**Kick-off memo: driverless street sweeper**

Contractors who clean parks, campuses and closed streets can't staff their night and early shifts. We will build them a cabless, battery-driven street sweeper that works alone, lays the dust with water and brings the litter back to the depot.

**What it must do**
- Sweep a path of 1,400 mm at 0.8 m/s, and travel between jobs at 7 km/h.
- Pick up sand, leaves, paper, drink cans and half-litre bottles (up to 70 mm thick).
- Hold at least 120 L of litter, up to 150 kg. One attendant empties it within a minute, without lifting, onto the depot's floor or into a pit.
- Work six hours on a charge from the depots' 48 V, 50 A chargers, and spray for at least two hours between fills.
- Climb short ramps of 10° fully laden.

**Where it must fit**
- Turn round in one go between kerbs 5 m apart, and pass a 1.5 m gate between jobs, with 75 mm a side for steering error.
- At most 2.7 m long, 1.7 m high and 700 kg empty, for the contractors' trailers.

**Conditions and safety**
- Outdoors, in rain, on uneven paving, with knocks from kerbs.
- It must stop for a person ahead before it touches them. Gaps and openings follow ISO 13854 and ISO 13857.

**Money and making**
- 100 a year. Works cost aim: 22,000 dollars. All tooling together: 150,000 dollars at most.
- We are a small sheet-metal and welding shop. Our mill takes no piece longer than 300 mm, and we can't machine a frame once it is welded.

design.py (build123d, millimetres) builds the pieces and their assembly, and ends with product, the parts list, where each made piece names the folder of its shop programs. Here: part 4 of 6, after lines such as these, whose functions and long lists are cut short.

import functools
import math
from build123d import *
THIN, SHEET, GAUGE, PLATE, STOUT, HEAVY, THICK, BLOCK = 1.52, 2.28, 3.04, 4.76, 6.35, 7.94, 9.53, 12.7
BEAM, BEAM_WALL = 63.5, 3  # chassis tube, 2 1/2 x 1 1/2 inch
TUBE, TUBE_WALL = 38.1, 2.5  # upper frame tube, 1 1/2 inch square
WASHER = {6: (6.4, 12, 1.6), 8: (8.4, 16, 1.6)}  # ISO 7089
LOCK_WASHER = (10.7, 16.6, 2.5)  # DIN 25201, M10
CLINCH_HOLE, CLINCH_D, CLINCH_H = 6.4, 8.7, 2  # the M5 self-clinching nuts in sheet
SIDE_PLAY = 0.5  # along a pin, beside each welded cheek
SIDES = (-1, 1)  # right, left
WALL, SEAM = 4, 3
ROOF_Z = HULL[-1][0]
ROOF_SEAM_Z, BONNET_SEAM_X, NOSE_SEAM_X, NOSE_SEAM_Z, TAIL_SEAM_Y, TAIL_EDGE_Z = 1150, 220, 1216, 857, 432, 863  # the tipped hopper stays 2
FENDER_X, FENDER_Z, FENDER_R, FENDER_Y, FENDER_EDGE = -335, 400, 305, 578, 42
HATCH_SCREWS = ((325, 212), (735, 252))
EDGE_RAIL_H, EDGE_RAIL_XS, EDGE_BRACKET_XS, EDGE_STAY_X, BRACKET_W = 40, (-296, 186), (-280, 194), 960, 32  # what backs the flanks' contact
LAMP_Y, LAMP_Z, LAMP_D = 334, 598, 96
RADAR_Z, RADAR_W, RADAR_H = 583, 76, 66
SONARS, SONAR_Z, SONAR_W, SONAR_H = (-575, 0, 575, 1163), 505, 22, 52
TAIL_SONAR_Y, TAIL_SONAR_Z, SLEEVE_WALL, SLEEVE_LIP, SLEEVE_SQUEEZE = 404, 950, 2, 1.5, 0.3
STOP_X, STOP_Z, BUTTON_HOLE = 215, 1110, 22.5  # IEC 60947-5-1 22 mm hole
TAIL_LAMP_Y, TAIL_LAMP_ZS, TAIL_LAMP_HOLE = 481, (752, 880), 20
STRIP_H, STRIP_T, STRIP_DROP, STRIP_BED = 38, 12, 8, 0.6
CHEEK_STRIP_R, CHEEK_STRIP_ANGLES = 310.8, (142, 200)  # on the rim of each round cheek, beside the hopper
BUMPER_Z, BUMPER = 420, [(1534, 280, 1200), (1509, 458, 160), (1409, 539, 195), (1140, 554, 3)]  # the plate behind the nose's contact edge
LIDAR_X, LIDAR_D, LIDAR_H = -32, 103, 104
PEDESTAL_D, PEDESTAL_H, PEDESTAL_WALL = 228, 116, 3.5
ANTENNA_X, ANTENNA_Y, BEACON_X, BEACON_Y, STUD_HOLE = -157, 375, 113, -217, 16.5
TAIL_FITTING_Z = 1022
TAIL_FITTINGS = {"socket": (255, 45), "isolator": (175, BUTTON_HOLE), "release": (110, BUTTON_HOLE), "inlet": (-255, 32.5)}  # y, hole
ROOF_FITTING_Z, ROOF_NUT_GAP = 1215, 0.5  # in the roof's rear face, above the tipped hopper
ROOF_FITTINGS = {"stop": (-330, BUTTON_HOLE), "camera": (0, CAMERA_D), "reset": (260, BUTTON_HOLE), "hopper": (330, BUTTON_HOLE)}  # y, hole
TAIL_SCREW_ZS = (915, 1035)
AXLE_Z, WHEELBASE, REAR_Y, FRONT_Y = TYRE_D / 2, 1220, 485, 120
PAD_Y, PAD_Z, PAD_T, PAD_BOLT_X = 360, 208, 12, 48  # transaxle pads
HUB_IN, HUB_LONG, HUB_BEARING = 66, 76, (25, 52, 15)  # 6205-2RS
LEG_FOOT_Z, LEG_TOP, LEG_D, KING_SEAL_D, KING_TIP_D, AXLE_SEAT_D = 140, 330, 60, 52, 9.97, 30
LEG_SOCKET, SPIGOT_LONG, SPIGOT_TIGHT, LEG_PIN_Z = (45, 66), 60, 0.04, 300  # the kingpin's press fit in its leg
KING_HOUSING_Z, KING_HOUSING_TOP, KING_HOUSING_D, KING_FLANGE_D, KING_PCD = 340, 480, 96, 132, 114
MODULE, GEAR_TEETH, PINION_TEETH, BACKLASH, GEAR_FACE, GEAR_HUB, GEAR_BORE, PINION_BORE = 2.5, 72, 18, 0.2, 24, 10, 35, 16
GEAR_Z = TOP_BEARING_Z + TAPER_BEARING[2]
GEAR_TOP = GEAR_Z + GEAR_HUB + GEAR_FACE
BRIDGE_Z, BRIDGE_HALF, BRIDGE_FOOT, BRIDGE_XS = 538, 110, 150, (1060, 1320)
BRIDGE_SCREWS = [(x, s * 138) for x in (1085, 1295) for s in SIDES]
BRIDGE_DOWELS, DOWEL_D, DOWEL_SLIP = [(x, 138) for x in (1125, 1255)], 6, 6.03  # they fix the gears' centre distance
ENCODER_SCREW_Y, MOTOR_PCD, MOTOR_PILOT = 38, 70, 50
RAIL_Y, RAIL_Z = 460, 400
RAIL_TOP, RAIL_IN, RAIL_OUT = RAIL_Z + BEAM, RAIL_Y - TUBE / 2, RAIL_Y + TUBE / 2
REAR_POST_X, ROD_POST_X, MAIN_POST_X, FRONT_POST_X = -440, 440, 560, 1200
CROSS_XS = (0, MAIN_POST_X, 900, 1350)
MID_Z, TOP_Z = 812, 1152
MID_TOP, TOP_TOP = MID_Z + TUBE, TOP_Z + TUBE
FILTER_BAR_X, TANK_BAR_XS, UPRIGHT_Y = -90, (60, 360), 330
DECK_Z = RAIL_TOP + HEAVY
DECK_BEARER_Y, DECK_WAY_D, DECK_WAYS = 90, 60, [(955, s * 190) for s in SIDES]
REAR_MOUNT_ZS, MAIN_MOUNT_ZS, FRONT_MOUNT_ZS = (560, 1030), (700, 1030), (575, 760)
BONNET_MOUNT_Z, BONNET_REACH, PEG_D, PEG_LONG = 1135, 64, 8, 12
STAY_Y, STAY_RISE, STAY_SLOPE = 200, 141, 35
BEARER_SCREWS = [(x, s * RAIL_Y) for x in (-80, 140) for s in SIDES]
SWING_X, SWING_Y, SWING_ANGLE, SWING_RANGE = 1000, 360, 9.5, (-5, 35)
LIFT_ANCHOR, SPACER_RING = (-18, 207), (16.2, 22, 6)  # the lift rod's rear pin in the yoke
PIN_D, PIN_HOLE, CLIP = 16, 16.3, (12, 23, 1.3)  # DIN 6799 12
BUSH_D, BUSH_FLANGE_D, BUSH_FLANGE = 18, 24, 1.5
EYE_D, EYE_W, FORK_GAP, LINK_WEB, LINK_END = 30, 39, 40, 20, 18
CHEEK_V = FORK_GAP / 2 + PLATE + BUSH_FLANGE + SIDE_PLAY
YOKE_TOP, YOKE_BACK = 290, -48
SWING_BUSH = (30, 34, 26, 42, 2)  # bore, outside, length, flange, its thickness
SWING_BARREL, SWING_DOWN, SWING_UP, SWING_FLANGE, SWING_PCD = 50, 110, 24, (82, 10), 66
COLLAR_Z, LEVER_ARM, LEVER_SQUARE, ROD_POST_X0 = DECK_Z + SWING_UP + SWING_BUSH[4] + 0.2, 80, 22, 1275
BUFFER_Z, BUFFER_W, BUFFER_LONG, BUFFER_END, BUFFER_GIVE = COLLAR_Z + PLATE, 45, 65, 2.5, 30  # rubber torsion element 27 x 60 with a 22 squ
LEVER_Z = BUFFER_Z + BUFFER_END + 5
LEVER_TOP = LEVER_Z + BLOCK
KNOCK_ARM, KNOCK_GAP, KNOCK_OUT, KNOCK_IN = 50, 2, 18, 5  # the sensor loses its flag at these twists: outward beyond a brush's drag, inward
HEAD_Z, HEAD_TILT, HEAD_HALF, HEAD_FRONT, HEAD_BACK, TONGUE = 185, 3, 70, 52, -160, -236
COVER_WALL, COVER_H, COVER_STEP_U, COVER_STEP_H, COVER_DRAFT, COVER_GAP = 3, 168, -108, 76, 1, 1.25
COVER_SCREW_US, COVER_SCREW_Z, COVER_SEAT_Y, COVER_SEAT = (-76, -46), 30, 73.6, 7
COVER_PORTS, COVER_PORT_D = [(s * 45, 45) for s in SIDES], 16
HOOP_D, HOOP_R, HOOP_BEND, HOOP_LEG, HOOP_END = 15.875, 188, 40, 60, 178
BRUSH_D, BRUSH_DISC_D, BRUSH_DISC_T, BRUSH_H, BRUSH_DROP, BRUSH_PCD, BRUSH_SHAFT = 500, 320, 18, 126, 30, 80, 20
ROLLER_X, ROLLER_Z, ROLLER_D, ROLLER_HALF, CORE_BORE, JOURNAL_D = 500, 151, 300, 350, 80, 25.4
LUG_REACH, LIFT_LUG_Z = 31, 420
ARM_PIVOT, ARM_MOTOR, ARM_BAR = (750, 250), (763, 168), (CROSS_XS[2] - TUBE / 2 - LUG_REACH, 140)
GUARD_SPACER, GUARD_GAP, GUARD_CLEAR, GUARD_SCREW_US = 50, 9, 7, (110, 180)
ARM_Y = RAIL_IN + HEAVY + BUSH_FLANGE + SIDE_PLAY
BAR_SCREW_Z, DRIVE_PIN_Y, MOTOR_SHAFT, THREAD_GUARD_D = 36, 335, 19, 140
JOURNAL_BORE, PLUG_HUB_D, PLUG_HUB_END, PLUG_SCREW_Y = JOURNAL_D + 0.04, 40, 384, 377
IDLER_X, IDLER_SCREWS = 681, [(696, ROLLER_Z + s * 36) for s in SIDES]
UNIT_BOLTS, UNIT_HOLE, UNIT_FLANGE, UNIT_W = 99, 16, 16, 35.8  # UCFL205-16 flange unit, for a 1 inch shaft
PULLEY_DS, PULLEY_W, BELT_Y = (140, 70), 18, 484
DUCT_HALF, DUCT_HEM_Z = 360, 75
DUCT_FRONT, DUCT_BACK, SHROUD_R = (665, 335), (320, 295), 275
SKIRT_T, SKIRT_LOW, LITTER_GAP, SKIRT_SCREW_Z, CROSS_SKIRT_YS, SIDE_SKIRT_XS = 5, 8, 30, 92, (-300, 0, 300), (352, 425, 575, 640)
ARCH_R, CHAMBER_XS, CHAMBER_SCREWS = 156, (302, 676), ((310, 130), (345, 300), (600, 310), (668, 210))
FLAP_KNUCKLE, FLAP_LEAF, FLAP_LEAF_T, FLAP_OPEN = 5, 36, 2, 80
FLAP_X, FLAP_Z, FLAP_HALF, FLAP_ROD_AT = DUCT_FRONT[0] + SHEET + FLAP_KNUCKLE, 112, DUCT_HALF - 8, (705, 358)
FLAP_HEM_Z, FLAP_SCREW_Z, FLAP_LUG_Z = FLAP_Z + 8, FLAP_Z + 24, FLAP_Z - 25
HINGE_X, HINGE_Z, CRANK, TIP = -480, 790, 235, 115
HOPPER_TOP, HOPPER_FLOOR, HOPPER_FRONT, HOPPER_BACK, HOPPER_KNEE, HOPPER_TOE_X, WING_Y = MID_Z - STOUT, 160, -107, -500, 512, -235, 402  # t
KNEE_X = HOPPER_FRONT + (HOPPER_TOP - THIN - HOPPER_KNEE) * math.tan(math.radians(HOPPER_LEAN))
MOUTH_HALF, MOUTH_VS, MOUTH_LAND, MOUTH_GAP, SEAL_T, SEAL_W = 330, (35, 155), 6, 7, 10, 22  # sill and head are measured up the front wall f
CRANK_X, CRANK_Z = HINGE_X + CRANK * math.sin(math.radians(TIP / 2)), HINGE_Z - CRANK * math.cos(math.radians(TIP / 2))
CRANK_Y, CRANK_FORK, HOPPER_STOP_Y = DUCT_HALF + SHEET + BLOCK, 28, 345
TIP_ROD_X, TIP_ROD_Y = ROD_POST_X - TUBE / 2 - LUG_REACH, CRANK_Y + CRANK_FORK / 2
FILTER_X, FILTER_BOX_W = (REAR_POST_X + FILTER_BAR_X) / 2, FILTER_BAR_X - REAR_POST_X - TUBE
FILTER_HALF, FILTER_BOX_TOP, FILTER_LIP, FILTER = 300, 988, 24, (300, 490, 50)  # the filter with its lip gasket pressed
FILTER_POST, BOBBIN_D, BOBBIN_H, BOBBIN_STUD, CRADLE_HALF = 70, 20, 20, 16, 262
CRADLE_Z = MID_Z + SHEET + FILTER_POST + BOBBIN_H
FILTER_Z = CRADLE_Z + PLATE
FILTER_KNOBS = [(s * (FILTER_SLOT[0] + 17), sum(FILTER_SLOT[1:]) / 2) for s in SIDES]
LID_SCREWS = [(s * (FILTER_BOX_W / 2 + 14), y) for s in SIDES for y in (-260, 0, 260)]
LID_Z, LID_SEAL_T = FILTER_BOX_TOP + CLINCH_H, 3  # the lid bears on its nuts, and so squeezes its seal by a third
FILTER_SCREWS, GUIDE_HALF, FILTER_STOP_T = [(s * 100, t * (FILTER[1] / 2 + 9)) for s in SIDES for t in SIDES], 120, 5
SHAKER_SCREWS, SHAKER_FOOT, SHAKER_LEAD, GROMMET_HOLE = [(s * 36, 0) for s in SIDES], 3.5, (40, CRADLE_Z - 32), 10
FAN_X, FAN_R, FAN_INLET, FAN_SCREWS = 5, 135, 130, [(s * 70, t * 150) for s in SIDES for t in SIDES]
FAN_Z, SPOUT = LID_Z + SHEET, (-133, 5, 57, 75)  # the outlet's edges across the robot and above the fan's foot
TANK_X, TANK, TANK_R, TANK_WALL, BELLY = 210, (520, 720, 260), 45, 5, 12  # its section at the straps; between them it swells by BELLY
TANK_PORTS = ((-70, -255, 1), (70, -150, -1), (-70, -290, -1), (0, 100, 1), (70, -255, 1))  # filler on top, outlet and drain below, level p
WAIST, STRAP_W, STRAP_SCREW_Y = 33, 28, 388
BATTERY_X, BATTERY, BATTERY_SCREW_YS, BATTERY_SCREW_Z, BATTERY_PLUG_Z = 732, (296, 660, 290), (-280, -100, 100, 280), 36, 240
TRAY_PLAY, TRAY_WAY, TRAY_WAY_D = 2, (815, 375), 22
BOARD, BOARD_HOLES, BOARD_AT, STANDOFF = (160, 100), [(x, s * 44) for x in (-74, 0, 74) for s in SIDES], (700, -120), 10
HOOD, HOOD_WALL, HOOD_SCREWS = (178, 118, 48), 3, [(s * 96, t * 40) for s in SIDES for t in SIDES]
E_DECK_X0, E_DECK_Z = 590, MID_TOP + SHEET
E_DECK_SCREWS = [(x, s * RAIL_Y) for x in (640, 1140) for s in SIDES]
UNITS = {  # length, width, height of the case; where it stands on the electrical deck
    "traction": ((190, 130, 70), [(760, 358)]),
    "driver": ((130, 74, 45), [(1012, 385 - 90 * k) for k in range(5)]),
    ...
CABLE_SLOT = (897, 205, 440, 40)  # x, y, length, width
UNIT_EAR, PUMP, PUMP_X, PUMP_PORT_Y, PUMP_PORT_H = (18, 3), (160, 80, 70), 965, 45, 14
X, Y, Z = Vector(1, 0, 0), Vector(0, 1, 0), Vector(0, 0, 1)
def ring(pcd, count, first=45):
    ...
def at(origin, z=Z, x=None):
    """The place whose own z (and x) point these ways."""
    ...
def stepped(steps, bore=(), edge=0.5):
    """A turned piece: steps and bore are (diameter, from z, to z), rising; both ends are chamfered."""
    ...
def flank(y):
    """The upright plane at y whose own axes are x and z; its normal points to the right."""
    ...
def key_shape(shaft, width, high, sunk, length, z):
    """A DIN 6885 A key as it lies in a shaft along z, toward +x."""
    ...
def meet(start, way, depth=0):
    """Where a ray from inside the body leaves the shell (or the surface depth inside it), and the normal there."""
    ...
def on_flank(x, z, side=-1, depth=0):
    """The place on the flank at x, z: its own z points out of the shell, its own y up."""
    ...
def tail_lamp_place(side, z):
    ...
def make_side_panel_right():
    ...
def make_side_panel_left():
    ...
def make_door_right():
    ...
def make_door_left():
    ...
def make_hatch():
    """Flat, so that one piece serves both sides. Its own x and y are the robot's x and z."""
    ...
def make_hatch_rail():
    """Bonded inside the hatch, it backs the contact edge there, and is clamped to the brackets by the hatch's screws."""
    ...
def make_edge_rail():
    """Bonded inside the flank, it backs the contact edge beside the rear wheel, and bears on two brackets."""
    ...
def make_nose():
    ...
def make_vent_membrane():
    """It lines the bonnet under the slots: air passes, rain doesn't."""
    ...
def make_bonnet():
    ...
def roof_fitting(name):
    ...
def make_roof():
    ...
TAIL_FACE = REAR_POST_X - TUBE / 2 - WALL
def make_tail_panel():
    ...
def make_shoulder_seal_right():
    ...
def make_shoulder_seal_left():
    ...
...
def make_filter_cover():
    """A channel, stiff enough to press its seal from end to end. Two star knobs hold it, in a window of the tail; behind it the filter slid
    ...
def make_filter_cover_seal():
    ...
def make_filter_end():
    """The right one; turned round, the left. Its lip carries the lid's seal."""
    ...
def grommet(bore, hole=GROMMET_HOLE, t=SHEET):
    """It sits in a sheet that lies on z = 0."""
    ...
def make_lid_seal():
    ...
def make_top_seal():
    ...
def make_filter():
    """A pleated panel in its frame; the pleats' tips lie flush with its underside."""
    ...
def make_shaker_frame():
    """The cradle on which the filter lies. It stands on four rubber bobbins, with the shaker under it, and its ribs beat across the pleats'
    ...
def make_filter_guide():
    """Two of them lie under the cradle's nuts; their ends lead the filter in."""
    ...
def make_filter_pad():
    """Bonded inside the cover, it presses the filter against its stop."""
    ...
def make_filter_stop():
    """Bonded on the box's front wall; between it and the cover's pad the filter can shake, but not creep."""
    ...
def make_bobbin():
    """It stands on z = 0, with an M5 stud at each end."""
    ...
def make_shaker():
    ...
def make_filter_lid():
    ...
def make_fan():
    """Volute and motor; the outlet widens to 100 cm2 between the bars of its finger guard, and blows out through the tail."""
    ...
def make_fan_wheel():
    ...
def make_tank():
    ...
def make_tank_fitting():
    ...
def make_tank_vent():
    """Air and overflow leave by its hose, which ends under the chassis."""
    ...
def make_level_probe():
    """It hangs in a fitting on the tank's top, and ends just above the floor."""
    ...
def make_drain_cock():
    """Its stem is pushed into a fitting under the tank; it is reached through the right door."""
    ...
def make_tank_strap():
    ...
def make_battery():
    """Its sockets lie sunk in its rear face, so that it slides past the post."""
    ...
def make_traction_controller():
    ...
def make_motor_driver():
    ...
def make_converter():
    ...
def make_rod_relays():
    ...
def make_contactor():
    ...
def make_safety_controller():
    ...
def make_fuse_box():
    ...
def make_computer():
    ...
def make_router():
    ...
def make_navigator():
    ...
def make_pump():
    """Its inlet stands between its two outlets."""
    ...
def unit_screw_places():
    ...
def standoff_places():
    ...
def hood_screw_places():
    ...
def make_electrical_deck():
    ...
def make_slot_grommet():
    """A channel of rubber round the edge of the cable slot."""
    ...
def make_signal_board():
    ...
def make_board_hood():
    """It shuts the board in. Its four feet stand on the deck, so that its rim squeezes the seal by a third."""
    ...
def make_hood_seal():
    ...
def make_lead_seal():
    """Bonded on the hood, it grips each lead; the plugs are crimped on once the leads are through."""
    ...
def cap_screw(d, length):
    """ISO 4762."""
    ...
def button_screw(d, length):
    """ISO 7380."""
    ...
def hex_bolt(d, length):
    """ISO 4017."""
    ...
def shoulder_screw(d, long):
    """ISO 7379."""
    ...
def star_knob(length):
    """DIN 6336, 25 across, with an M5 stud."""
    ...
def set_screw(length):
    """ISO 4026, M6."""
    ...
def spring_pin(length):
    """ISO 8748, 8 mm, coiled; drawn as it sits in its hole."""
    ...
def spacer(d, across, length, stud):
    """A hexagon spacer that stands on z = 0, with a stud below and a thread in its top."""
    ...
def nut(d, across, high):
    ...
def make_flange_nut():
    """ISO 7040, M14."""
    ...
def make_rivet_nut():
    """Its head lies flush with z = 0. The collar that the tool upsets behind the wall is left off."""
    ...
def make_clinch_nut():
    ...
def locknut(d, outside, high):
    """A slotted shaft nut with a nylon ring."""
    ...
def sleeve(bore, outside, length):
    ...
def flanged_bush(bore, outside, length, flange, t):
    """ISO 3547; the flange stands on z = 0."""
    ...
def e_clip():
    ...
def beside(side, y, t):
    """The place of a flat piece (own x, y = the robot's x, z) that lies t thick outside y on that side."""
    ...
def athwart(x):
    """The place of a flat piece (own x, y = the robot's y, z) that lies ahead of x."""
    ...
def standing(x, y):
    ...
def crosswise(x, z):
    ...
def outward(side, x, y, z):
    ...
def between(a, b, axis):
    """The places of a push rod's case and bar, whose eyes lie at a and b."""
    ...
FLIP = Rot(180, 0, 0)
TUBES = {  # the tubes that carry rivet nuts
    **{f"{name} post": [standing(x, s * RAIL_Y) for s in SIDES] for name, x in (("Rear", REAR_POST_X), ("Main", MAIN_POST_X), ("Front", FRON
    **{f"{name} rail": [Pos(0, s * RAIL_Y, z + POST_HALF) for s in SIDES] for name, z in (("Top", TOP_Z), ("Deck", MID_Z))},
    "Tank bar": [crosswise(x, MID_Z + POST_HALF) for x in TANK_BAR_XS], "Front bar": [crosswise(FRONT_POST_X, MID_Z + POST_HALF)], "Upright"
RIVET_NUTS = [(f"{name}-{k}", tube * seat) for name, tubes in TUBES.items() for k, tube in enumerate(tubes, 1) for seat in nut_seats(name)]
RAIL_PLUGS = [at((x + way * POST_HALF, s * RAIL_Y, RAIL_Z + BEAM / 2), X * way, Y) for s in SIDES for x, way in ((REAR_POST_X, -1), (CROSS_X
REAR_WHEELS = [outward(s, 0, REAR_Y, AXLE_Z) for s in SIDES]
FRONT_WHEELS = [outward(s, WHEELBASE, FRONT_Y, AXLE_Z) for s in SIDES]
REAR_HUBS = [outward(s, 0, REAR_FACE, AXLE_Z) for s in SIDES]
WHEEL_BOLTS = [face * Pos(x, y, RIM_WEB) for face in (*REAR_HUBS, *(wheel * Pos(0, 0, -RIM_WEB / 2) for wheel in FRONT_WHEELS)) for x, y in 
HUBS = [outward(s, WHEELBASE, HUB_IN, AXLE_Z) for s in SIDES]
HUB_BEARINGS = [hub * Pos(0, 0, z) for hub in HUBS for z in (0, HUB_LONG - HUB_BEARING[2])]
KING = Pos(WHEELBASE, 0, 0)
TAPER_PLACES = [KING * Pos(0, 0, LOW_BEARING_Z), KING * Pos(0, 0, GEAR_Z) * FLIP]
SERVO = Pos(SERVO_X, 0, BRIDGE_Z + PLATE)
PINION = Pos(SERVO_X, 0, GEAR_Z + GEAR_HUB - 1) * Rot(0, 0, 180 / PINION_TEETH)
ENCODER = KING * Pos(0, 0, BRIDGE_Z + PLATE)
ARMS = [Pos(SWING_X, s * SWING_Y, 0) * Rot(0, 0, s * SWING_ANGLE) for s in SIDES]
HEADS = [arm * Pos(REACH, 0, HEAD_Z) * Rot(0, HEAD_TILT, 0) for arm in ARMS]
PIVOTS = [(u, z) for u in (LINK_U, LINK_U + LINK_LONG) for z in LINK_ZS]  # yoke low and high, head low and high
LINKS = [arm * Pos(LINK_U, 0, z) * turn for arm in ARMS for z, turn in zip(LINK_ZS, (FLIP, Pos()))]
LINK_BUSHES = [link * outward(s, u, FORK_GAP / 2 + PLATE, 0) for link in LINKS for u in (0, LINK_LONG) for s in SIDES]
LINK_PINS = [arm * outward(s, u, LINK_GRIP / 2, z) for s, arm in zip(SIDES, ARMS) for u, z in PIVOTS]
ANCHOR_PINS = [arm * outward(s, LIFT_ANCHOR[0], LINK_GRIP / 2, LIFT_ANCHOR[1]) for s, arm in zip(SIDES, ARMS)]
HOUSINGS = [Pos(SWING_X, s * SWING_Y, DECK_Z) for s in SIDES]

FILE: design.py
SWING_BUSHES = [housing * end for housing in HOUSINGS for end in (Pos(0, 0, SWING_UP), Pos(0, 0, -SWING_DOWN) * FLIP)]
BUFFERS = [arm * Pos(0, 0, BUFFER_Z) * Rot(0, 0, turn) for arm, turn in zip(ARMS, (0, 180))]
LEVERS = [buffer * Pos(0, 0, LEVER_Z - BUFFER_Z) for buffer in BUFFERS]
KNOCK_SENSORS = [buffer * Pos(0, -KNOCK_ARM, KNOCK_GAP) for buffer in BUFFERS]
SWING_EYE_Z = LEVER_TOP + FORK_GAP / 2
SWING_EYES = [(Vector(ROD_POST_X0, s * (SWING_Y - LEVER_ARM), SWING_EYE_Z), (arm * Pos(0, -s * LEVER_ARM, SWING_EYE_Z)).position) for s, arm in zip(SIDES, ARMS)]
LIFT_EYES = [[(arm * Pos(u, 0, z)).position for u, z in (LIFT_ANCHOR, PIVOTS[2])] for arm in ARMS]
ROLLER_EYES = Vector(ARM_BAR[0], 0, LIFT_LUG_Z), Vector(ARM_BAR[0], 0, ARM_BAR[1] + POST_HALF + LUG_REACH)
TIP_EYES = [(Vector(TIP_ROD_X, s * TIP_ROD_Y, CRANK_Z), Vector(CRANK_X, s * TIP_ROD_Y, CRANK_Z)) for s in SIDES]
FLAP_AT, FLAP_BACK = flank(0).location * Pos(FLAP_X, FLAP_Z), FLAP_X - FLAP_KNUCKLE
FLAP_FRONT = FLAP_BACK + FLAP_LEAF_T + SKIRT_T + SHEET
FLAP_EYES = Vector(FLAP_ROD_AT[0], 0, FLAP_ROD_AT[1]), Vector(FLAP_FRONT + LUG_REACH, 0, FLAP_LUG_Z)
PUSH_RODS = [*(between(*eyes, Z) for eyes in SWING_EYES), between(*ROLLER_EYES, Y), between(*FLAP_EYES, Y)]
LIFT_RODS = [between(*eyes, arm.y_axis.direction) for eyes, arm in zip(LIFT_EYES, ARMS)]
TIP_RODS = [between(*eyes, Y) for eyes in TIP_EYES]
CRANKS = [Pos(HINGE_X, 0, HINGE_Z) * Rot(0, 90 - TIP / 2, 0) * place for place in (beside(s, CRANK_Y + CRANK_FORK, PLATE) for s in SIDES)]
CRANK_WEBS = [crank * Pos(0, CRANK_WEB_V, z) * Rot(90, 0, 0) for crank, z in zip(CRANKS, (-CRANK_FORK, PLATE))]
BRUSH_MOTORS = [head * Pos(0, 0, THICK) for head in HEADS]
BRUSHES = [head * Pos(0, 0, -BRUSH_DROP) for head in HEADS]
BRUSH_BOLTS = [brush * Pos(x, y, -BRUSH_DISC_T) * FLIP for brush in BRUSHES for x, y in ring(BRUSH_PCD, 3, 60)]
COVER_SCREWS = [head * outward(s, u, COVER_SEAT_Y, COVER_SCREW_Z) for head in HEADS for s in SIDES for u in COVER_SCREW_US]
COVER_GROMMETS = [head * Pos(HEAD_BACK - COVER_GAP, 0, 0) * Rot(0, COVER_DRAFT, 0) * at((0, y * way, z), -X) for way in (1, -1) for head, (y, z) in zip(HEADS, COVER_PORTS[::-1])]  # open, blind
HOOP_LEGS = [head * Rot(0, 0, -s * HOOP_LEG) for s, head in zip(SIDES, HEADS)]
NOZZLES = [leg * nozzle_plane().location for leg in HOOP_LEGS]
SHOULDER_SCREWS = [at(eye + Z * FORK_GAP / 2) for eyes in SWING_EYES for eye in eyes]
HOPPER_HINGES = [outward(s, HINGE_X, TIP_ROD_Y, HINGE_Z) for s in SIDES]
HINGE_PINS = [place * Pos(0, 0, CRANK_FORK / 2 + PLATE) for place in HOPPER_HINGES]
SPACER_RINGS = [*(arm * outward(s, LIFT_ANCHOR[0], EYE_W / 2 + SIDE_PLAY, LIFT_ANCHOR[1]) for arm in ARMS for s in SIDES), *(place * Pos(0, 0, -CRANK_FORK / 2) for place in HOPPER_HINGES)]
TOE_RUN = Vector(KNEE_X - HOPPER_TOE_X, 0, HOPPER_KNEE - HOPPER_FLOOR)
HOPPER_EDGES = [at((HOPPER_TOE_X, 0, HOPPER_FLOOR), Y.cross(TOE_RUN), TOE_RUN) * Pos(along, 0, THIN) for along in (6, TOE_RUN.length - 12 - STRIP_H)]
ROLLER_ENDS = [outward(s, ROLLER_X, 0, ROLLER_Z) for s in SIDES]
END_WASHERS = [*(arm * Pos(0, 0, BUFFER_Z + BUFFER_LONG) for arm in ARMS), *(brush * FLIP for brush in BRUSHES)]

FLANGE_UNITS = [end * Pos(0, 0, y) * FLIP for end, y in zip(ROLLER_ENDS, (ARM_Y + HEAVY, ARM_Y))]
FLANGE_INSERTS = [place * Rot(0, 0, -90 * s) for s, place in zip(SIDES, FLANGE_UNITS)]
ROLLER_MOTOR = outward(1, ARM_MOTOR[0], ARM_Y, ARM_MOTOR[1]) * FLIP
ROLLER_MOTOR_SCREWS = [ROLLER_MOTOR * Pos(x, y, -HEAVY) * FLIP for x, y in ring(MOTOR_PCD + 20, 4)]
FLANGE_BOLTS = [place * Pos(s * UNIT_BOLTS / 2, 0, 0) for place in FLANGE_UNITS for s in SIDES]
MOTOR_PULLEY = outward(1, ARM_MOTOR[0], BELT_Y, ARM_MOTOR[1])
BELT, GUARD = (at((ROLLER_X, y, ROLLER_Z), Y, (BELT_WAY.X, 0, BELT_WAY.Y)) for y in (BELT_Y, ARM_Y + HEAVY + GUARD_SPACER))
SET_SCREW_TIPS = [PINION * at((PINION_BORE / 2 + 2, 0, GEAR_FACE + 9), X), MOTOR_PULLEY * at((MOTOR_SHAFT / 2 + 2.5, 0, -16.5), X), ENCODER * at((KING_TIP_D / 2, 0, 6.5), X),
                  *(place * at((JOURNAL_D / 2, 0, UNIT_W - 4.5), X) for place in FLANGE_INSERTS), *(end * at((JOURNAL_D / 2, 0, PLUG_SCREW_Y), X) for end in ROLLER_ENDS),
                  *(lever * at((BUFFER_W / 2, 0, BLOCK / 2), X) for lever in LEVERS)]
FORK_YS = (-FORK_GAP / 2 - THICK, FORK_GAP / 2)
LUGS = [*(at((ARM_BAR[0] + LUG_REACH, y, LIFT_LUG_Z), Y, -X) for y in FORK_YS), *(at((TIP_ROD_X + LUG_REACH, s * TIP_ROD_Y + y, CRANK_Z), Y, -X) for s in SIDES for y in FORK_YS),
        *(at((FLAP_FRONT, y, FLAP_LUG_Z), Y, X) for y in FORK_YS)]
ROD_PINS = [*(at(eye + Y * ROD_GRIP / 2, Y, X) for eye in ROLLER_EYES), *(outward(s, TIP_ROD_X, TIP_ROD_Y + ROD_GRIP / 2, CRANK_Z) for s in SIDES), *(at(eye + Y * ROD_GRIP / 2, Y, -X) for eye in FLAP_EYES)]
ARM_PINS = [outward(s, ARM_PIVOT[0], ARM_Y + HEAVY, ARM_PIVOT[1]) for s in SIDES]
CRANK_PINS = [outward(s, CRANK_X, DUCT_HALF, CRANK_Z) * FLIP for s in SIDES]
CLIPS = [place * Pos(0, 0, -grip - SIDE_PLAY - 1.4) for places, grip in ((LINK_PINS, LINK_GRIP), (ROD_PINS, ROD_GRIP), (ARM_PINS, ARM_GRIP), (CRANK_PINS, CRANK_GRIP),
                                                                     (ANCHOR_PINS, LINK_GRIP), (HINGE_PINS, PLATE)) for place in places]
PIVOT_BUSHES = [outward(s, ARM_PIVOT[0], ARM_Y, ARM_PIVOT[1]) * FLIP for s in SIDES]
DOOR_Y = DUCT_HALF + 2 * SHEET
CHAMBER_SCREW_PLACES = [outward(s, x, DOOR_Y, z) for s in SIDES for x, z in CHAMBER_SCREWS]
CROSS_SKIRTS = [at((FLAP_BACK + FLAP_LEAF_T, 0, 0), X, Y), at((DUCT_BACK[0] - SHEET, 0, 0), -X, -Y)]
FLAP_SCREWS = [at((FLAP_BACK + FLAP_LEAF_T, y, FLAP_SCREW_Z), X) for y in CROSS_SKIRT_YS]
SKIRT_SCREWS = [*(at((FLAP_BACK, y, SKIRT_SCREW_Z), -X) for y in CROSS_SKIRT_YS), *(CROSS_SKIRTS[1] * Pos(y, SKIRT_SCREW_Z, SKIRT_T + SHEET) for y in CROSS_SKIRT_YS),
                *(outward(s, x, DOOR_Y + SKIRT_T + SHEET, SKIRT_SCREW_Z) for s in SIDES for x in SIDE_SKIRT_XS)]

FILTER_BACK = FILTER_X - FILTER_BOX_W / 2
FILTER_POSTS = [Pos(FILTER_X + x, y, MID_Z + SHEET) for x, y in FILTER_SCREWS]
SHAKER_AT = Pos(FILTER_X, 0, CRADLE_Z) * FLIP
FAN_AT = Pos(FILTER_X + FAN_X, 0, FAN_Z)
HOOD_AT = Pos(*BOARD_AT, E_DECK_Z)
BONNET_KNOBS = [at((MAIN_POST_X - POST_HALF, s * RAIL_Y, BONNET_MOUNT_Z), -X) for s in SIDES]
FILTER_ENDS = [Pos(FILTER_X, 0, 0) * Rot(0, 0, turn) for turn in (0, 180)]
TANK_AT = Pos(TANK_X, 0, MID_TOP)
TANK_FITTINGS = [TANK_AT * at((x, y, TANK[2] / 2 + way * (TANK[2] / 2 + BELLY)), Z * way) for x, y, way in TANK_PORTS]
BATTERY_SCREWS = [at((BATTERY_X - BATTERY[0] / 2 - SHEET, y, RAIL_TOP + SHEET + BATTERY_SCREW_Z), -X) for y in BATTERY_SCREW_YS]
PEDESTAL = Pos(LIDAR_X, 0, ROOF_Z)
LIDAR = PEDESTAL * Pos(0, 0, PEDESTAL_H)
ROOF_STUDS = [*(Pos(ANTENNA_X, s * ANTENNA_Y, ROOF_Z) for s in SIDES), Pos(BEACON_X, BEACON_Y, ROOF_Z)]
TAIL = {name: at((TAIL_FACE, y, TAIL_FITTING_Z), -X) for name, (y, _) in TAIL_FITTINGS.items()}
TAIL_SCREWS = [at((TAIL_FACE, s * UPRIGHT_Y, z), -X) for s in SIDES for z in TAIL_SCREW_ZS]
LIDAR_SCREWS = [LIDAR * Pos(0, 0, -PEDESTAL_WALL) * FLIP]
GROMMETS = [end * outward(-1, SHAKER_LEAD[0], FILTER_HALF - SHEET, SHAKER_LEAD[1]) for end in FILTER_ENDS]
HATCH_SCREW_PLACES = [outward(s, x, FENDER_Y, z) for s in SIDES for x, z in HATCH_SCREWS]

CLINCHED = {  # each sheet's self-clinching nuts
    **{f"Chute side-{k + 1}": [screw * Pos(0, 0, -2 * SHEET) * FLIP for screw in CHAMBER_SCREW_PLACES[4 * k:4 * k + 4]] for k in (0, 1)},
    **{sheet: [screw * Pos(0, 0, -SKIRT_T - 2 * SHEET) * FLIP for screw in SKIRT_SCREWS[a:b]] for sheet, a, b in (("Chute floor-1", 3, 6), ("Chamber door-1", 6, 10), ("Chamber door-2", 10, 14))},
    "Chute top-1": [screw * Pos(0, 0, -FLAP_LEAF_T - SHEET) * FLIP for screw in FLAP_SCREWS], "Flap plate-1": [at((FLAP_FRONT, y, SKIRT_SCREW_Z), X) for y in CROSS_SKIRT_YS],
    "Filter box-1": [*(Pos(FILTER_X + x, y, MID_Z) * FLIP for x, y in FILTER_SCREWS), *(Pos(FILTER_X + x, y, FILTER_BOX_TOP) for x, y in LID_SCREWS), *(at((FILTER_BACK, y, z), -X) for y, z in FILTER_KNOBS)],
    "Filter lid-1": [FAN_AT * Pos(x, y, -SHEET) * FLIP for x, y in FAN_SCREWS], **{f"Bonnet bracket-{k}": [knob * Pos(0, 0, -TUBE - GAUGE) * FLIP] for k, knob in enumerate(BONNET_KNOBS, 1)},
    "Electrical deck-1": [Pos(x, y, MID_TOP) * FLIP for x, y in unit_screw_places() + hood_screw_places()]}
CLINCH_NUTS = [(sheet, place) for sheet, places in CLINCHED.items() for place in places]


def on_deck(name):
    return [Pos(x, y, E_DECK_Z) for x, y in UNITS[name][1]]


if __name__ == "__main__":
    MOUNTS = [*(mount(s, x, facing, z) for s in SIDES for x, facing, zs in ((REAR_POST_X, 1, REAR_MOUNT_ZS), (MAIN_POST_X, 1, MAIN_MOUNT_ZS), (FRONT_POST_X, -1, FRONT_MOUNT_ZS)) for z in zs),
              *(mount(s, FRONT_POST_X, 1, z) for s in SIDES for z in FRONT_MOUNT_ZS)]
    BONNET_BRACKETS = [mount(s, MAIN_POST_X, 1, BONNET_MOUNT_Z, BONNET_REACH)[0] for s in SIDES]
    STAYS = [stay_place(s) for s in SIDES]
    PADS = [*(bracket for bracket, _ in MOUNTS), *BONNET_BRACKETS, *(stay * Rot(0, STAY_SLOPE, 180) for stay in STAYS)]
    HINGES = [place for s in SIDES for place in hinge_places(s)]
    LEAVES = [place * Rot(0, 0, LEAF_TURN) for place in HINGES]
    HINGE_SCREWS = [place * outward(1, x, 3 - HINGE_FOOT, z) for places, screws in ((LEAVES, LEAF_SCREWS), (HINGES, ARM_SCREWS)) for place in places for x, z in screws]
    CHECK_LUGS, CHECK_EYES = [lug for s in SIDES for lug in check_lugs(s)], [check_eyes(s) for s in SIDES]
    CHECKS = [between(*eyes, lug.z_axis.direction) for eyes, lug in zip(CHECK_EYES, CHECK_LUGS[::2])]
    ROOF = {name: roof_fitting(name) for name in ROOF_FITTINGS}
    LATCHES = [latch_place(s) for s in SIDES]
    LOCKS = [latch * Pos(LOCK_X, 0, 0) * Rot(0, 0, 90 * s) for s, latch in zip(SIDES, LATCHES)]
    KEEPERS, BRACES = [keeper_place(s) for s in SIDES], [brace_place(s) for s in SIDES]
    SONAR_PLACES = [*(sonar_place((x, 0, SONAR_Z), Y * s) for s in SIDES for x in SONARS), *(sonar_place((0, s * TAIL_SONAR_Y, TAIL_SONAR_Z), -X) for s in SIDES)]
    STOPS = [*(on_flank(STOP_X, STOP_Z, s) for s in SIDES), ROOF["stop"]]
    LAMPS = [at(*meet((1200, s * LAMP_Y, LAMP_Z), X)) for s in SIDES]
    TAIL_LAMPS = [tail_lamp_place(s, z) for s in SIDES for z in TAIL_LAMP_ZS]
    RADAR = at(*meet((1200, 0, RADAR_Z), X))
    CHEEKS = [at((FENDER_X, s * (TAIL_SEAM_Y + 1), FENDER_Z), Y * s, X.rotate(Axis.Y, -sum(CHEEK_STRIP_ANGLES) / 2)) for s in SIDES]
    BUTTON_NUTS = [place * Pos(0, 0, -WALL - gap) * FLIP for gap, places in ((0.1, (*STOPS[:2], TAIL["isolator"], TAIL["release"])), (ROOF_NUT_GAP, (ROOF["stop"], ROOF["reset"], ROOF["hopper"])))
                   for place in places]

    def each(piece, places):
        return [place * piece for place in places]

    def pair(piece, place):
        """The copies on the right and on the left."""
        return [place(s) * piece for s in SIDES]

    def over_washers(places):
        return [place * Pos(0, 0, WASHER[6][2]) for place in places]

    m5x8, m6x12, m6x16, m6x20, m8x16, m8x20 = button_screw(5, 8), button_screw(6, 12), cap_screw(6, 16), cap_screw(6, 20), cap_screw(8, 16), cap_screw(8, 20)
    washer6, washer8 = sleeve(*WASHER[6]), sleeve(*WASHER[8])
    assembly = Compound(children=[
        *pair(make_rail(), lambda s: Pos(0, s * RAIL_Y, RAIL_Z + BEAM / 2)),  # Rail
        *each(make_cross_member(), [crosswise(x, RAIL_Z + BEAM / 2) for x in CROSS_XS]),  # Cross member
        *pair(make_deck_bearer(), lambda s: Pos(0, s * DECK_BEARER_Y, RAIL_Z + BEAM / 2)),  # Deck bearer
        *pair(make_axle_leg(), lambda s: standing(0, s * PAD_Y)),  # Axle leg
        *pair(make_axle_foot(), lambda s: Pos(0, s * PAD_Y, PAD_Z + PAD_T)),  # Axle foot
        Pos(0, 0, RAIL_TOP) * make_front_deck(),  # Front deck-1
        *each(make_rod_boss(), [Pos(base.X, base.Y, DECK_Z) for base, _ in SWING_EYES]),  # Rod boss
        Pos(0, 0, RAIL_TOP) * make_battery_tray(),  # Battery tray-1
        *each(make_rear_post(), TUBES["Rear post"]),  # Rear post
        *pair(make_rod_post(), lambda s: standing(ROD_POST_X, s * RAIL_Y)),  # Rod post
        *each(make_main_post(), TUBES["Main post"]),  # Main post
        *each(make_front_post(), TUBES["Front post"]),  # Front post
        *pair(make_waist_rail(), lambda s: Pos(0, s * RAIL_Y, MID_Z + POST_HALF)),  # Waist rail
        *each(make_deck_rail(), TUBES["Deck rail"]),  # Deck rail
        *each(make_top_rail(), TUBES["Top rail"]),  # Top rail
        *each(make_cross_bar(), [crosswise(ROD_POST_X, CRANK_Z), crosswise(REAR_POST_X, MID_Z + POST_HALF), crosswise(FILTER_BAR_X, MID_Z + POST_HALF), crosswise(REAR_POST_X, TOP_Z + POST_HALF)]),  # Cross bar
        *each(make_tank_bar(), TUBES["Tank bar"]),  # Tank bar
        TUBES["Front bar"][0] * make_front_bar(),  # Front bar-1
        *each(make_upright(), TUBES["Upright"]),  # Upright
        *each(make_lug(), LUGS),  # Lug
        *each(make_flap_hanger(), [flank(y + THICK).location for y in FORK_YS]),  # Flap hanger
        *pair(make_hopper_stop(), lambda s: Pos(0, s * HOPPER_STOP_Y, HOPPER_TOP)),  # Hopper stop
        Pos(0, 0, BUMPER_Z) * make_bumper_plate(),  # Bumper plate-1
        *pair(make_arm_hanger(), lambda s: beside(s, RAIL_IN, HEAVY)),  # Arm hanger
        *pair(make_hinge_lug(), lambda s: beside(s, TIP_ROD_Y - BLOCK / 2, BLOCK)),  # Hinge lug
        *each(make_hatch_bracket(), [Pos(x, s * RAIL_OUT, 0) * Rot(0, 0, 90 - 90 * s) for s in SIDES for x in (*EDGE_BRACKET_XS, *(x for x, _ in HATCH_SCREWS))]),  # Hatch bracket
        *pair(make_edge_stay(), lambda s: Pos(EDGE_STAY_X, s * RAIL_OUT, 0) * Rot(0, 0, 90 - 90 * s)),  # Edge stay
        *each(make_rivet_nut(), [place for _, place in RIVET_NUTS]),  # Rivet nut
        *each(make_clinch_nut(), [place for _, place in CLINCH_NUTS]),  # Clinch nut
        *each(tube_plug(BEAM, BEAM_WALL), RAIL_PLUGS),  # Rail plug
        *each(tube_plug(TUBE, TUBE_WALL), [Pos(x, s * RAIL_Y, TOP_TOP) for x in (REAR_POST_X, MAIN_POST_X) for s in SIDES]),  # Post plug
        *each(grommet(DECK_WAY_D - 6, DECK_WAY_D, HEAVY), [Pos(x, y, RAIL_TOP) for x, y in DECK_WAYS]),  # Deck grommet
        Pos(*TRAY_WAY, RAIL_TOP) * grommet(15, TRAY_WAY_D),  # Tray grommet-1
        Pos() * make_roof_bearer(),  # Roof bearer-1
        *each(m6x12, [Pos(x, y, TOP_TOP + SHEET) for x, y in BEARER_SCREWS]),  # Bearer screw

        Pos(0, 0, AXLE_Z) * make_transaxle(),  # Transaxle-1
        *each(make_half_shaft(), REAR_HUBS),  # Half shaft
        *each(hex_bolt(12, 25), [Pos(t * PAD_BOLT_X, s * PAD_Y, PAD_Z) * FLIP for s in SIDES for t in SIDES]),  # Axle bolt
        *each(make_tyre(), REAR_WHEELS),  # Rear tyre
        *each(make_rear_rim(), REAR_WHEELS),  # Rear rim
        *each(make_tyre(), FRONT_WHEELS),  # Tyre
        *each(make_rim(), FRONT_WHEELS),  # Rim
        *each(hex_bolt(12, 20), WHEEL_BOLTS),  # Wheel bolt
        KING * make_king_housing(),  # Kingpin housing-1
        *each(m8x20, [KING * Pos(x, y, DECK_Z) for x, y in ring(KING_PCD, 6, 0)]),  # Kingpin housing screw
        *each(make_taper_cup(), TAPER_PLACES),  # Taper cup
        *each(make_taper_cone(), TAPER_PLACES),  # Taper cone
        KING * Pos(0, 0, KING_HOUSING_Z + 1) * make_king_seal(),  # Kingpin seal-1
        KING * make_kingpin(),  # Kingpin-1
        KING * make_steering_leg(),  # Steering leg-1
        KING * at((-LEG_D / 2, 0, LEG_PIN_Z), X) * spring_pin(LEG_D),  # Leg pin-1
        KING * key_shape(*GEAR_KEY),  # Gear key-1
        KING * Pos(0, 0, GEAR_Z) * make_steering_gear(),  # Steering gear-1
        KING * Pos(0, 0, GEAR_TOP) * locknut(30, 44, 10.9),  # Kingpin nut-1
        outward(1, WHEELBASE, 0, AXLE_Z) * make_front_axle(),  # Front axle-1
        *each(make_wheel_hub(), HUBS),  # Wheel hub
        *each(make_hub_bearing_inner(), HUB_BEARINGS),  # Hub bearing inner
        *each(make_hub_bearing_outer(), HUB_BEARINGS),  # Hub bearing outer
        *each(make_hub_spacer(), [hub * Pos(0, 0, HUB_BEARING[2]) for hub in HUBS]),  # Hub spacer
        *each(locknut(20, 32, 9.6), [hub * Pos(0, 0, HUB_LONG) for hub in HUBS]),  # Axle nut
        Pos() * make_bridge(),  # Steering bridge-1
        *each(make_bridge_end(), [athwart(BRIDGE_XS[0] - SHEET), athwart(BRIDGE_XS[1])]),  # Bridge end
        *each(m8x16, [Pos(x, y, DECK_Z + PLATE) for x, y in BRIDGE_SCREWS]),  # Bridge screw
        *each(stepped([(DOWEL_D, 0, 14)], edge=0.6), [Pos(x, y, RAIL_TOP) for x, y in BRIDGE_DOWELS]),  # Bridge dowel
        SERVO * make_servo(),  # Steering servo-1
        SERVO * Rot(0, 0, 180 / PINION_TEETH) * make_servo_shaft(),  # Steering servo shaft-1
        PINION * make_steering_pinion(),  # Steering pinion-1
        *each(set_screw(6), [place * Pos(0, 0, 6) for place in SET_SCREW_TIPS]),  # Set screw
        *each(m6x16, [SERVO * Pos(x, y, -PLATE) * FLIP for x, y in ring(MOTOR_PCD, 4)]),  # Servo screw
        ENCODER * make_encoder(),  # Steering encoder-1
        ENCODER * make_encoder_shaft(),  # Steering encoder shaft-1
        *each(button_screw(4, 8), [ENCODER * Pos(0, s * ENCODER_SCREW_Y, 2) for s in SIDES]),  # Encoder screw

        *each(make_swing_housing(), HOUSINGS),  # Swing housing
        *each(m8x20, [Pos(x, y, DECK_Z + SWING_FLANGE[1]) for s in SIDES for x, y in swing_screws(s)]),  # Swing housing screw
        *each(flanged_bush(*SWING_BUSH), SWING_BUSHES),  # Swing bush
        *each(make_swing_shaft(), ARMS),  # Swing shaft
        *each(make_swing_collar(), [buffer * turn for buffer, turn in zip(BUFFERS, (Pos(0, 0, -PLATE), Rot(0, 180, 0)))]),  # Swing collar
        *each(make_buffer_core(), BUFFERS),  # Swing buffer core
        *each(make_buffer(), BUFFERS),  # Swing buffer
        *each(make_swing_lever(), LEVERS),  # Swing lever
        *each(make_knock_sensor(), KNOCK_SENSORS),  # Knock sensor
        *each(nut(12, 17, 4), [lever * Pos(0, -KNOCK_ARM, z) for lever in LEVERS for z in (-4, BLOCK)]),  # Sensor nut
        *each(make_end_washer(), END_WASHERS),  # End washer
        *each(sleeve(*LOCK_WASHER), [washer * Pos(0, 0, PLATE) for washer in END_WASHERS]),  # Lock washer
        *each(hex_bolt(10, 20), [washer * Pos(0, 0, PLATE + LOCK_WASHER[2]) for washer in END_WASHERS]),  # End bolt
        *each(make_yoke_top(), [arm * Pos(0, 0, YOKE_TOP) for arm in ARMS]),  # Yoke top
        *each(make_yoke_cheek(), [arm * beside(s, CHEEK_V, PLATE) for arm in ARMS for s in SIDES]),  # Yoke cheek
        *each(make_yoke_back(), [arm * athwart(YOKE_BACK + 7) for arm in ARMS]),  # Yoke back
        *each(make_link(), LINKS),  # Link
        *each(flanged_bush(PIN_D, BUSH_D, PLATE + BUSH_FLANGE, BUSH_FLANGE_D, BUSH_FLANGE), LINK_BUSHES),  # Link bush
        *each(make_link_pin(), LINK_PINS + ANCHOR_PINS),  # Link pin
        *each(sleeve(*SPACER_RING), SPACER_RINGS),  # Spacer ring
        *each(make_rod_pin(), ROD_PINS),  # Rod pin
        *each(make_arm_pin(), ARM_PINS),  # Arm pin
        *each(make_crank_pin(), CRANK_PINS),  # Crank pin
        *each(e_clip(), CLIPS),  # Pin clip
        *each(make_push_rod(), [case for case, _ in PUSH_RODS]),  # Push rod
        *each(make_push_rod_bar(), [bar for _, bar in PUSH_RODS]),  # Push rod bar
        *each(make_lift_rod(), [case for case, _ in LIFT_RODS]),  # Lift rod
        *each(make_lift_rod_bar(), [bar for _, bar in LIFT_RODS]),  # Lift rod bar
        *each(shoulder_screw(PIN_D, FORK_GAP), SHOULDER_SCREWS),  # Shoulder screw
        *each(make_head_cheek(), [arm * beside(s, CHEEK_V, PLATE) for arm in ARMS for s in SIDES]),  # Head cheek
        *each(make_head_plate(), HEADS),  # Head plate
        *each(make_cover_tab(), [head * beside(s, TAB_Y, STOUT) for head in HEADS for s in SIDES]),  # Cover tab
        *each(make_hoop(), [leg * Pos(0, 0, -HOOP_D / 2) * turn for leg, turn in zip(HOOP_LEGS, (FLIP, Pos()))]),  # Hoop
        *each(make_nozzle_tab(), HOOP_LEGS),  # Nozzle tab
        *each(make_nozzle(), NOZZLES),  # Nozzle
        *each(nut(10, 16, 5), [nozzle * Pos(0, 0, -GAUGE) * FLIP for nozzle in NOZZLES]),  # Nozzle nut
        *each(make_brush_motor(), BRUSH_MOTORS),  # Brush motor
        *each(make_brush_shaft(), BRUSH_MOTORS),  # Brush motor shaft
        *each(m6x20, [head * Pos(x, y, 0) * FLIP for head in HEADS for x, y in ring(MOTOR_PCD, 4)]),  # Brush motor screw
        *each(make_motor_cover(), HEADS),  # Motor cover
        *each(grommet(9, COVER_PORT_D, COVER_WALL), COVER_GROMMETS[:2]),  # Cover grommet
        *each(grommet(0, COVER_PORT_D, COVER_WALL), COVER_GROMMETS[2:]),  # Cover plug
        *each(washer6, COVER_SCREWS),  # Cover washer
        *each(m6x12, over_washers(COVER_SCREWS)),  # Cover screw
        *each(make_brush_hub(), BRUSHES),  # Brush hub
        *each(make_brush_disc(), BRUSHES),  # Brush disc

        *each(make_bristles(), BRUSHES),  # Brush bristles
        *each(washer8, BRUSH_BOLTS),  # Brush washer
        *each(cap_screw(8, 30), over_washers(BRUSH_BOLTS)),  # Brush bolt

        *pair(make_chute_side(), lambda s: beside(s, DUCT_HALF, SHEET)),  # Chute side
        Pos() * make_chute_top(),  # Chute top-1
        Pos() * make_chute_floor(),  # Chute floor-1
        FLANGE_AT * make_chute_flange(),  # Chute flange-1
        FLANGE_AT * Pos(0, 0, -SEAL_T) * make_mouth_seal(),  # Mouth seal-1
        *pair(make_chamber_door(), lambda s: beside(s, DUCT_HALF + SHEET, SHEET)),  # Chamber door
        *each(m5x8, CHAMBER_SCREW_PLACES),  # Chamber screw
        CROSS_SKIRTS[0] * make_front_skirt(),  # Front skirt-1
        CROSS_SKIRTS[1] * make_rear_skirt(),  # Rear skirt-1
        CROSS_SKIRTS[1] * Pos(0, 0, SKIRT_T) * make_cross_clamp(),  # Cross clamp-1
        CROSS_SKIRTS[0] * Pos(0, 0, SKIRT_T) * make_flap_plate(),  # Flap plate-1
        FLAP_AT * make_flap_hinge(),  # Flap hinge-1
        FLAP_AT * make_flap_leaf(),  # Flap hinge leaf-1
        *each(m5x8, FLAP_SCREWS),  # Flap screw
        *pair(make_side_skirt(), lambda s: beside(s, DOOR_Y, SKIRT_T)),  # Side skirt
        *pair(make_side_clamp(), lambda s: beside(s, DOOR_Y + SKIRT_T, SHEET)),  # Side clamp
        *each(button_screw(5, 12), SKIRT_SCREWS),  # Skirt screw
        ROLLER_ENDS[1] * make_roller_core(),  # Roller core-1
        ROLLER_ENDS[1] * make_roller_bristles(),  # Roller bristles-1
        ROLLER_ENDS[1] * make_roller_shaft(),  # Roller shaft-1
        *each(make_roller_plug(), ROLLER_ENDS),  # Roller plug
        *each(make_thread_guard(), [end * Pos(0, 0, ROLLER_HALF + 5) for end in ROLLER_ENDS]),  # Thread guard
        ROLLER_ENDS[1] * at((-50, 0, DRIVE_PIN_Y), X) * spring_pin(100),  # Drive pin-1
        beside(1, ARM_Y, HEAVY) * make_roller_arm(),  # Roller arm-1
        beside(-1, ARM_Y, HEAVY) * make_idler_arm(),  # Idler arm-1
        beside(-1, ARM_Y + HEAVY, HEAVY) * make_idler_plate(),  # Idler plate-1
        *each(m8x16, [outward(-1, x, ARM_Y + 2 * HEAVY, z) for x, z in IDLER_SCREWS]),  # Idler screw
        *each(flanged_bush(PIN_D, BUSH_D, HEAVY + BUSH_FLANGE, BUSH_FLANGE_D, BUSH_FLANGE), PIVOT_BUSHES),  # Pivot bush
        crosswise(*ARM_BAR) * make_arm_bar(),  # Arm bar-1
        *each(make_float_lug(), [at((ARM_BAR[0], y, ARM_BAR[1] + POST_HALF), Y, Z) for y in FORK_YS]),  # Float lug
        *pair(make_bar_end(), lambda s: outward(s, ARM_BAR[0], ARM_Y - THICK, ARM_BAR[1])),  # Bar end
        *each(m8x16, [outward(s, ARM_BAR[0], ARM_Y + HEAVY, ARM_BAR[1] + t * BAR_SCREW_Z) for s in SIDES for t in SIDES]),  # Arm screw
        *each(make_flange_unit(), FLANGE_UNITS),  # Flange unit
        *each(make_flange_insert(), FLANGE_INSERTS),  # Flange insert
        *each(hex_bolt(14, 45), [place * Pos(0, 0, -HEAVY) * FLIP for place in FLANGE_BOLTS]),  # Flange bolt
        *each(make_flange_nut(), [place * Pos(0, 0, UNIT_FLANGE) for place in FLANGE_BOLTS]),  # Flange nut
        ROLLER_MOTOR * make_roller_motor(),  # Roller motor-1
        ROLLER_MOTOR * make_roller_motor_shaft(),  # Roller motor shaft-1
        *each(washer6, ROLLER_MOTOR_SCREWS),  # Roller motor washer
        *each(m6x20, over_washers(ROLLER_MOTOR_SCREWS)),  # Roller motor screw
        MOTOR_PULLEY * make_motor_pulley(),  # Motor pulley-1
        ROLLER_ENDS[1] * at((0, -PULLEY_HUB_D / 2, PULLEY_PIN_Y), Y) * spring_pin(PULLEY_HUB_D),  # Pulley pin-1
        ROLLER_ENDS[1] * Pos(0, 0, BELT_Y) * make_roller_pulley(),  # Roller pulley-1
        BELT * make_belt(),  # Belt-1
        *each(spacer(6, 10, GUARD_SPACER, 8), [GUARD * Pos(u, 0, -GUARD_SPACER) for u in GUARD_SCREW_US]),  # Guard spacer
        GUARD * make_guard_face(),  # Guard face-1
        GUARD * make_guard_band(),  # Guard band-1
        *each(m6x12, [GUARD * Pos(u, 0, THIN) for u in GUARD_SCREW_US]),  # Guard screw

        *pair(make_hopper_side(), lambda s: beside(s, DUCT_HALF, SHEET)),  # Hopper side
        Pos() * make_hopper_floor(),  # Hopper floor-1
        Pos() * make_hopper_back(),  # Hopper back-1
        Pos(0, 0, HOPPER_TOP - THIN) * make_hopper_top(),  # Hopper top-1
        *pair(make_crank_plate(), lambda s: beside(s, DUCT_HALF + SHEET, BLOCK)),  # Crank plate
        *each(make_crank_cheek(), CRANKS),  # Crank cheek
        *each(make_crank_web(), CRANK_WEBS),  # Crank web
        *each(make_hinge_race(), HOPPER_HINGES),  # Hinge race
        *each(make_hinge_ball(), HOPPER_HINGES),  # Hinge ball
        *each(make_hinge_pin(), HINGE_PINS),  # Hinge pin
        *each(make_tip_rod(), [case for case, _ in TIP_RODS]),  # Tipping rod
        *each(make_tip_rod_bar(), [bar for _, bar in TIP_RODS]),  # Tipping rod bar
        Pos(FILTER_X, 0, 0) * make_filter_box(),  # Filter box-1
        *each(make_filter_end(), FILTER_ENDS),  # Filter end
        GROMMETS[0] * grommet(6.5),  # Grommet-1
        GROMMETS[1] * grommet(0),  # Blind grommet-1
        Pos(FILTER_X, 0, MID_Z - SEAL_T) * make_top_seal(),  # Top seal-1
        Pos(FILTER_X, 0, FILTER_Z + FILTER[2]) * make_filter_shelf(),  # Filter shelf-1
        Pos(FILTER_X, 0, FILTER_Z) * make_filter(),  # Filter-1
        Pos(FILTER_X, 0, CRADLE_Z) * make_shaker_frame(),  # Shaker frame-1
        SHAKER_AT * make_shaker(),  # Shaker-1
        *each(m5x8, [SHAKER_AT * Pos(x, y, SHAKER_FOOT) for x, y in SHAKER_SCREWS]),  # Shaker screw
        *each(spacer(5, 10, FILTER_POST, 6), FILTER_POSTS),  # Filter spacer
        *each(make_bobbin(), [post * Pos(0, 0, FILTER_POST) for post in FILTER_POSTS]),  # Filter bobbin
        *each(make_filter_guide(), [end * Pos(0, 0, FILTER_Z) for end in FILTER_ENDS[::-1]]),  # Filter guide
        *each(nut(5, 8, 4.7), [Pos(FILTER_X + x, y, FILTER_Z + PLATE) for x, y in FILTER_SCREWS]),  # Filter nut
        athwart(FILTER_BACK - LID_SEAL_T) * make_filter_cover_seal(),  # Filter cover seal-1
        athwart(FILTER_BACK - CLINCH_H - SHEET) * make_filter_cover(),  # Filter cover-1
        athwart(FILTER_BACK - CLINCH_H) * make_filter_pad(),  # Filter pad-1
        athwart(FILTER_BACK + FILTER_BOX_W - SHEET - FILTER_STOP_T) * make_filter_stop(),  # Filter stop-1
        *each(star_knob(10), [at((FILTER_BACK - CLINCH_H - SHEET, y, z), -X) for y, z in FILTER_KNOBS]),  # Filter knob
        Pos(FILTER_X, 0, FILTER_BOX_TOP) * make_lid_seal(),  # Lid seal-1
        Pos(FILTER_X, 0, LID_Z) * make_filter_lid(),  # Filter lid-1
        *each(m5x8, [Pos(FILTER_X + x, y, LID_Z + SHEET) for x, y in LID_SCREWS]),  # Lid screw
        FAN_AT * make_fan(),  # Fan-1
        FAN_AT * make_fan_wheel(),  # Fan wheel-1
        *each(m5x8, [FAN_AT * Pos(x, y, 3) for x, y in FAN_SCREWS]),  # Fan screw

        TANK_AT * make_tank(),  # Tank-1
        *each(make_tank_fitting(), TANK_FITTINGS[:4]),  # Tank fitting
        TANK_FITTINGS[2] * make_drain_cock(),  # Drain cock-1
        TANK_FITTINGS[3] * make_level_probe(),  # Level probe-1
        TANK_FITTINGS[4] * make_tank_vent(),  # Tank vent-1
        *each(make_tank_strap(), [Pos(x, 0, MID_TOP) for x in TANK_BAR_XS]),  # Tank strap
        *each(m6x12, [Pos(x, s * STRAP_SCREW_Y, MID_TOP + THIN) for x in TANK_BAR_XS for s in SIDES]),  # Strap screw
        Pos(PUMP_X, 0, DECK_Z) * Rot(0, 0, 90) * make_pump(),  # Pump-1
        *each(button_screw(5, 10), [Pos(x, y, DECK_Z + UNIT_EAR[1]) for x, y in pump_screws()]),  # Pump screw
        Pos(BATTERY_X, 0, RAIL_TOP + SHEET) * make_battery(),  # Battery-1
        *each(m8x16, BATTERY_SCREWS),  # Battery screw
        Pos(0, 0, MID_TOP) * make_electrical_deck(),  # Electrical deck-1
        Pos(*CABLE_SLOT[:2], MID_TOP) * make_slot_grommet(),  # Slot grommet-1
        *each(m6x12, [Pos(x, y, E_DECK_Z) for x, y in E_DECK_SCREWS]),  # Deck screw
        *each(make_traction_controller(), on_deck("traction")),  # Traction controller
        *each(make_motor_driver(), on_deck("driver")),  # Motor driver
        *each(make_converter(), on_deck("converter")[:1]),  # Converter 24 V
        *each(make_converter(), on_deck("converter")[1:]),  # Converter 12 V
        *each(make_rod_relays(), on_deck("relays")),  # Rod relays
        *each(make_contactor(), on_deck("contactor")),  # Contactor
        *each(make_safety_controller(), on_deck("safety")),  # Safety controller
        *each(make_fuse_box(), on_deck("fuses")),  # Fuse box
        *each(make_computer(), on_deck("computer")),  # Computer
        *each(make_router(), on_deck("router")),  # Router
        *each(make_navigator(), on_deck("navigator")),  # Navigator
        *each(m5x8, [Pos(x, y, E_DECK_Z + UNIT_EAR[1]) for x, y in unit_screw_places()]),  # Unit screw
        *each(sleeve(3, 4.2, STANDOFF + 2), [Pos(x, y, MID_TOP) for x, y in standoff_places()]),  # Standoff
        Pos(*BOARD_AT, MID_TOP + STANDOFF + 2) * make_signal_board(),  # Signal board-1
        *each(cap_screw(3, 8), [Pos(x, y, MID_TOP + STANDOFF + 3.6) for x, y in standoff_places()]),  # Board screw
        HOOD_AT * make_hood_seal(),  # Hood seal-1
        HOOD_AT * make_board_hood(),  # Board hood-1
        HOOD_AT * Pos(0, 0, HOOD[2]) * make_lead_seal(),  # Lead seal-1
        *each(button_screw(5, 12), [HOOD_AT * Pos(x, y, 6) for x, y in HOOD_SCREWS]),  # Hood screw

        Pos() * make_side_panel_right(),  # Side panel right-1
        Pos() * make_side_panel_left(),  # Side panel left-1
        Pos() * make_nose(),  # Nose-1
        Pos() * make_bonnet(),  # Bonnet-1
        Pos() * make_vent_membrane(),  # Vent membrane-1
        Pos() * make_roof(),  # Roof-1
        Pos() * make_tail_panel(),  # Tail panel-1
        Pos() * make_shoulder_seal_right(),  # Shoulder seal right-1
        Pos() * make_shoulder_seal_left(),  # Shoulder seal left-1
        Pos() * make_door_seal_right(),  # Door seal right-1
        Pos() * make_door_seal_left(),  # Door seal left-1
        Pos() * make_roof_seal(),  # Roof seal-1
        Pos() * make_nose_seal(),  # Nose seal-1
        Pos() * make_tail_seal(),  # Tail seal-1
        Pos() * make_door_right(),  # Door right-1
        Pos() * make_door_left(),  # Door left-1
        *each(make_door_brace(), BRACES),  # Door brace
        *each(make_brace_bed(), BRACES),  # Brace bed
        *pair(make_hatch(), lambda s: beside(s, FENDER_Y - WALL, WALL)),  # Hatch
        *pair(make_hatch_rail(), lambda s: beside(s, FENDER_Y - WALL - PLATE, PLATE)),  # Hatch rail
        *pair(make_edge_rail(), lambda s: beside(s, FENDER_Y - WALL - PLATE, PLATE)),  # Edge rail
        *each(washer8, HATCH_SCREW_PLACES),  # Hatch washer
        *each(button_screw(8, 20), over_washers(HATCH_SCREW_PLACES)),  # Hatch screw
        *each(make_panel_bracket(), [bracket for bracket, _ in MOUNTS]),  # Panel bracket
        *each(washer6, [place for _, place in MOUNTS]),  # Panel washer
        *each(m6x12, over_washers(place for _, place in MOUNTS)),  # Panel screw
        *each(make_bonnet_bracket(), BONNET_BRACKETS),  # Bonnet bracket
        *each(star_knob(45), BONNET_KNOBS),  # Bonnet knob
        *each(make_bonnet_stay(), STAYS),  # Bonnet stay
        *each(make_bonding_pad(), PADS),  # Bonding pad
        *pair(make_stay_peg(), lambda s: at((FRONT_POST_X + POST_HALF, s * STAY_Y, MID_Z + POST_HALF), X)),  # Stay peg
        *each(washer6, TAIL_SCREWS),  # Tail washer
        *each(button_screw(6, 16), over_washers(TAIL_SCREWS)),  # Tail screw
        *each(make_hinge_leaf(), LEAVES),  # Hinge leaf
        *each(make_hinge_arm(), HINGES),  # Hinge arm
        *each(button_screw(5, 6), HINGE_SCREWS),  # Hinge screw
        *pair(make_hinge_post(), lambda s: by_hinges(s, HINGE_BED, GAUGE, LEAF_TURN)),  # Hinge post
        *pair(make_hinge_pad(), lambda s: by_hinges(s, 0, HINGE_BED, LEAF_TURN)),  # Hinge pad
        *pair(make_door_stile(), lambda s: by_hinges(s, HINGE_BED, GAUGE)),  # Door stile
        *pair(make_stile_bed(), lambda s: by_hinges(s, 0, HINGE_BED)),  # Stile bed
        *each(make_check_lug(), CHECK_LUGS),  # Check lug
        *each(make_door_check(), [tube for tube, _ in CHECKS]),  # Door check
        *each(make_check_rod(), [rod for _, rod in CHECKS]),  # Door check rod
        *each(shoulder_screw(*CHECK_SHOULDER), [lug * Pos(0, CHECK_REACH, STOUT + CHECK_SHOULDER[1]) for lug in CHECK_LUGS]),  # Check screw
        *each(make_latch(), LATCHES),  # Latch
        *each(make_latch_barrel(), LOCKS),  # Latch barrel
        *each(make_latch_cam(), LOCKS),  # Latch cam
        *each(m5x8, [lock * Pos(0, 0, CAM_Z - 3) * FLIP for lock in LOCKS]),  # Cam screw
        *each(make_keeper(), KEEPERS),  # Keeper
